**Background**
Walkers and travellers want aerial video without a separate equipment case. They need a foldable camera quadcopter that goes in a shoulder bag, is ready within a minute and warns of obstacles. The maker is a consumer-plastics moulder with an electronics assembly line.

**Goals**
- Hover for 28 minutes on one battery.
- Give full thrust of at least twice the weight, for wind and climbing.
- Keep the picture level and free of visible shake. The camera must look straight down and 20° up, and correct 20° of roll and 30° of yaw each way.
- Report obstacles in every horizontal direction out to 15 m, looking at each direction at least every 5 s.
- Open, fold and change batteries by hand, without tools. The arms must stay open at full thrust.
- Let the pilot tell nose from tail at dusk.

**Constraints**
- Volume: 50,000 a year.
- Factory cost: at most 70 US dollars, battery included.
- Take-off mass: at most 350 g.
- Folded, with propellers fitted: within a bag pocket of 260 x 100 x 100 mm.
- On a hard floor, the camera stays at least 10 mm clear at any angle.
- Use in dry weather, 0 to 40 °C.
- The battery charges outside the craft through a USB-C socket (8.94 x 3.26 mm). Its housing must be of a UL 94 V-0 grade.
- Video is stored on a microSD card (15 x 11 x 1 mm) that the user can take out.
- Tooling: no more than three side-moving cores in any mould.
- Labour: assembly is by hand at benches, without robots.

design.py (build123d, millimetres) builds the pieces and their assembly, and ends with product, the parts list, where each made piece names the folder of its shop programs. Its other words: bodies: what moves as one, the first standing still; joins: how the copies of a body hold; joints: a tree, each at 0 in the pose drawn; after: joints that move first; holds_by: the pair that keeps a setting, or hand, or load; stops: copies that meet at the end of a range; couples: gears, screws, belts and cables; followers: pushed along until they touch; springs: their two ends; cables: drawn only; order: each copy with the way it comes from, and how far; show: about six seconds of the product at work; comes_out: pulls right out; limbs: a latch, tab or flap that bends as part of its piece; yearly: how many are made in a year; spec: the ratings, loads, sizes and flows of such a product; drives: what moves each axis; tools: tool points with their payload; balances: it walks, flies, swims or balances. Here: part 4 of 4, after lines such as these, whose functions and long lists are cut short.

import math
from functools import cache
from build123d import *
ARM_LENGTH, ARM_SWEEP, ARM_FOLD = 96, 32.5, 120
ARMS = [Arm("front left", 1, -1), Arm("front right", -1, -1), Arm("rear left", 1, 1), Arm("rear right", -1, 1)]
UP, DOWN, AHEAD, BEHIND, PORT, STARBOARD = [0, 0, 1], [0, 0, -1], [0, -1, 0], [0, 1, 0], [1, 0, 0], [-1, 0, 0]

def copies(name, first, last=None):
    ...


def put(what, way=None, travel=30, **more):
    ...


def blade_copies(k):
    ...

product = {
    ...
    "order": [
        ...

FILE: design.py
        put("@top", UP, 70), put(copies("Hinge screw", 1, 4), DOWN), put(copies("Shell screw", 1, 6), DOWN, 60),
        put([blade for k in range(4) for blade in blade_copies(k)], UP), put(copies("Propeller hub", 1, 4), UP), put(copies("Blade screw", 1, 8), UP),
        {"group": "battery board", "steps": [put("Battery board-1"), put("Battery socket-1", AHEAD)]},
        {"group": "cells", "steps": [put("Cell-1"), put("Cell-2", UP)]},  # their tabs are welded to the board on the bench, and both go in together
        {"group": "battery", "steps": [put("Battery tray-1"), put(["@cells", "@battery board"], UP), put("Battery lid-1", UP)]},
        put("@battery", BEHIND, 90),
    ],
    "show": [
        {"light": True, "seconds": 0.3},
        {"move": {**{f"{a.name} rotor": a.spin * 1080 for a in ARMS}, "turret": 100, "gimbal pitch": 75, "gimbal yaw": 25}, "seconds": 1.3, "steady": True},
        {"move": {**{f"{a.name} rotor": a.spin * 2160 for a in ARMS}, "turret": -100, "gimbal pitch": -10, "gimbal yaw": -25, "gimbal roll": 18}, "seconds": 1.3, "steady": True},
        {"move": {**{f"{a.name} rotor": a.spin * 2880 + a.parked for a in ARMS}, "turret": 0, "gimbal pitch": 0, "gimbal yaw": 0, "gimbal roll": 0}, "seconds": 1.1},
        {"move": {f"{a.name} fold": a.hand * ARM_FOLD for a in ARMS[2:]}, "seconds": 1},
        {"move": {f"{a.name} fold": a.hand * ARM_FOLD for a in ARMS[:2]}, "seconds": 1},
    ],
    "spec": {"grams": 310, "volts": 7.6, "watts": 46, "run_hours": 0.47},
}
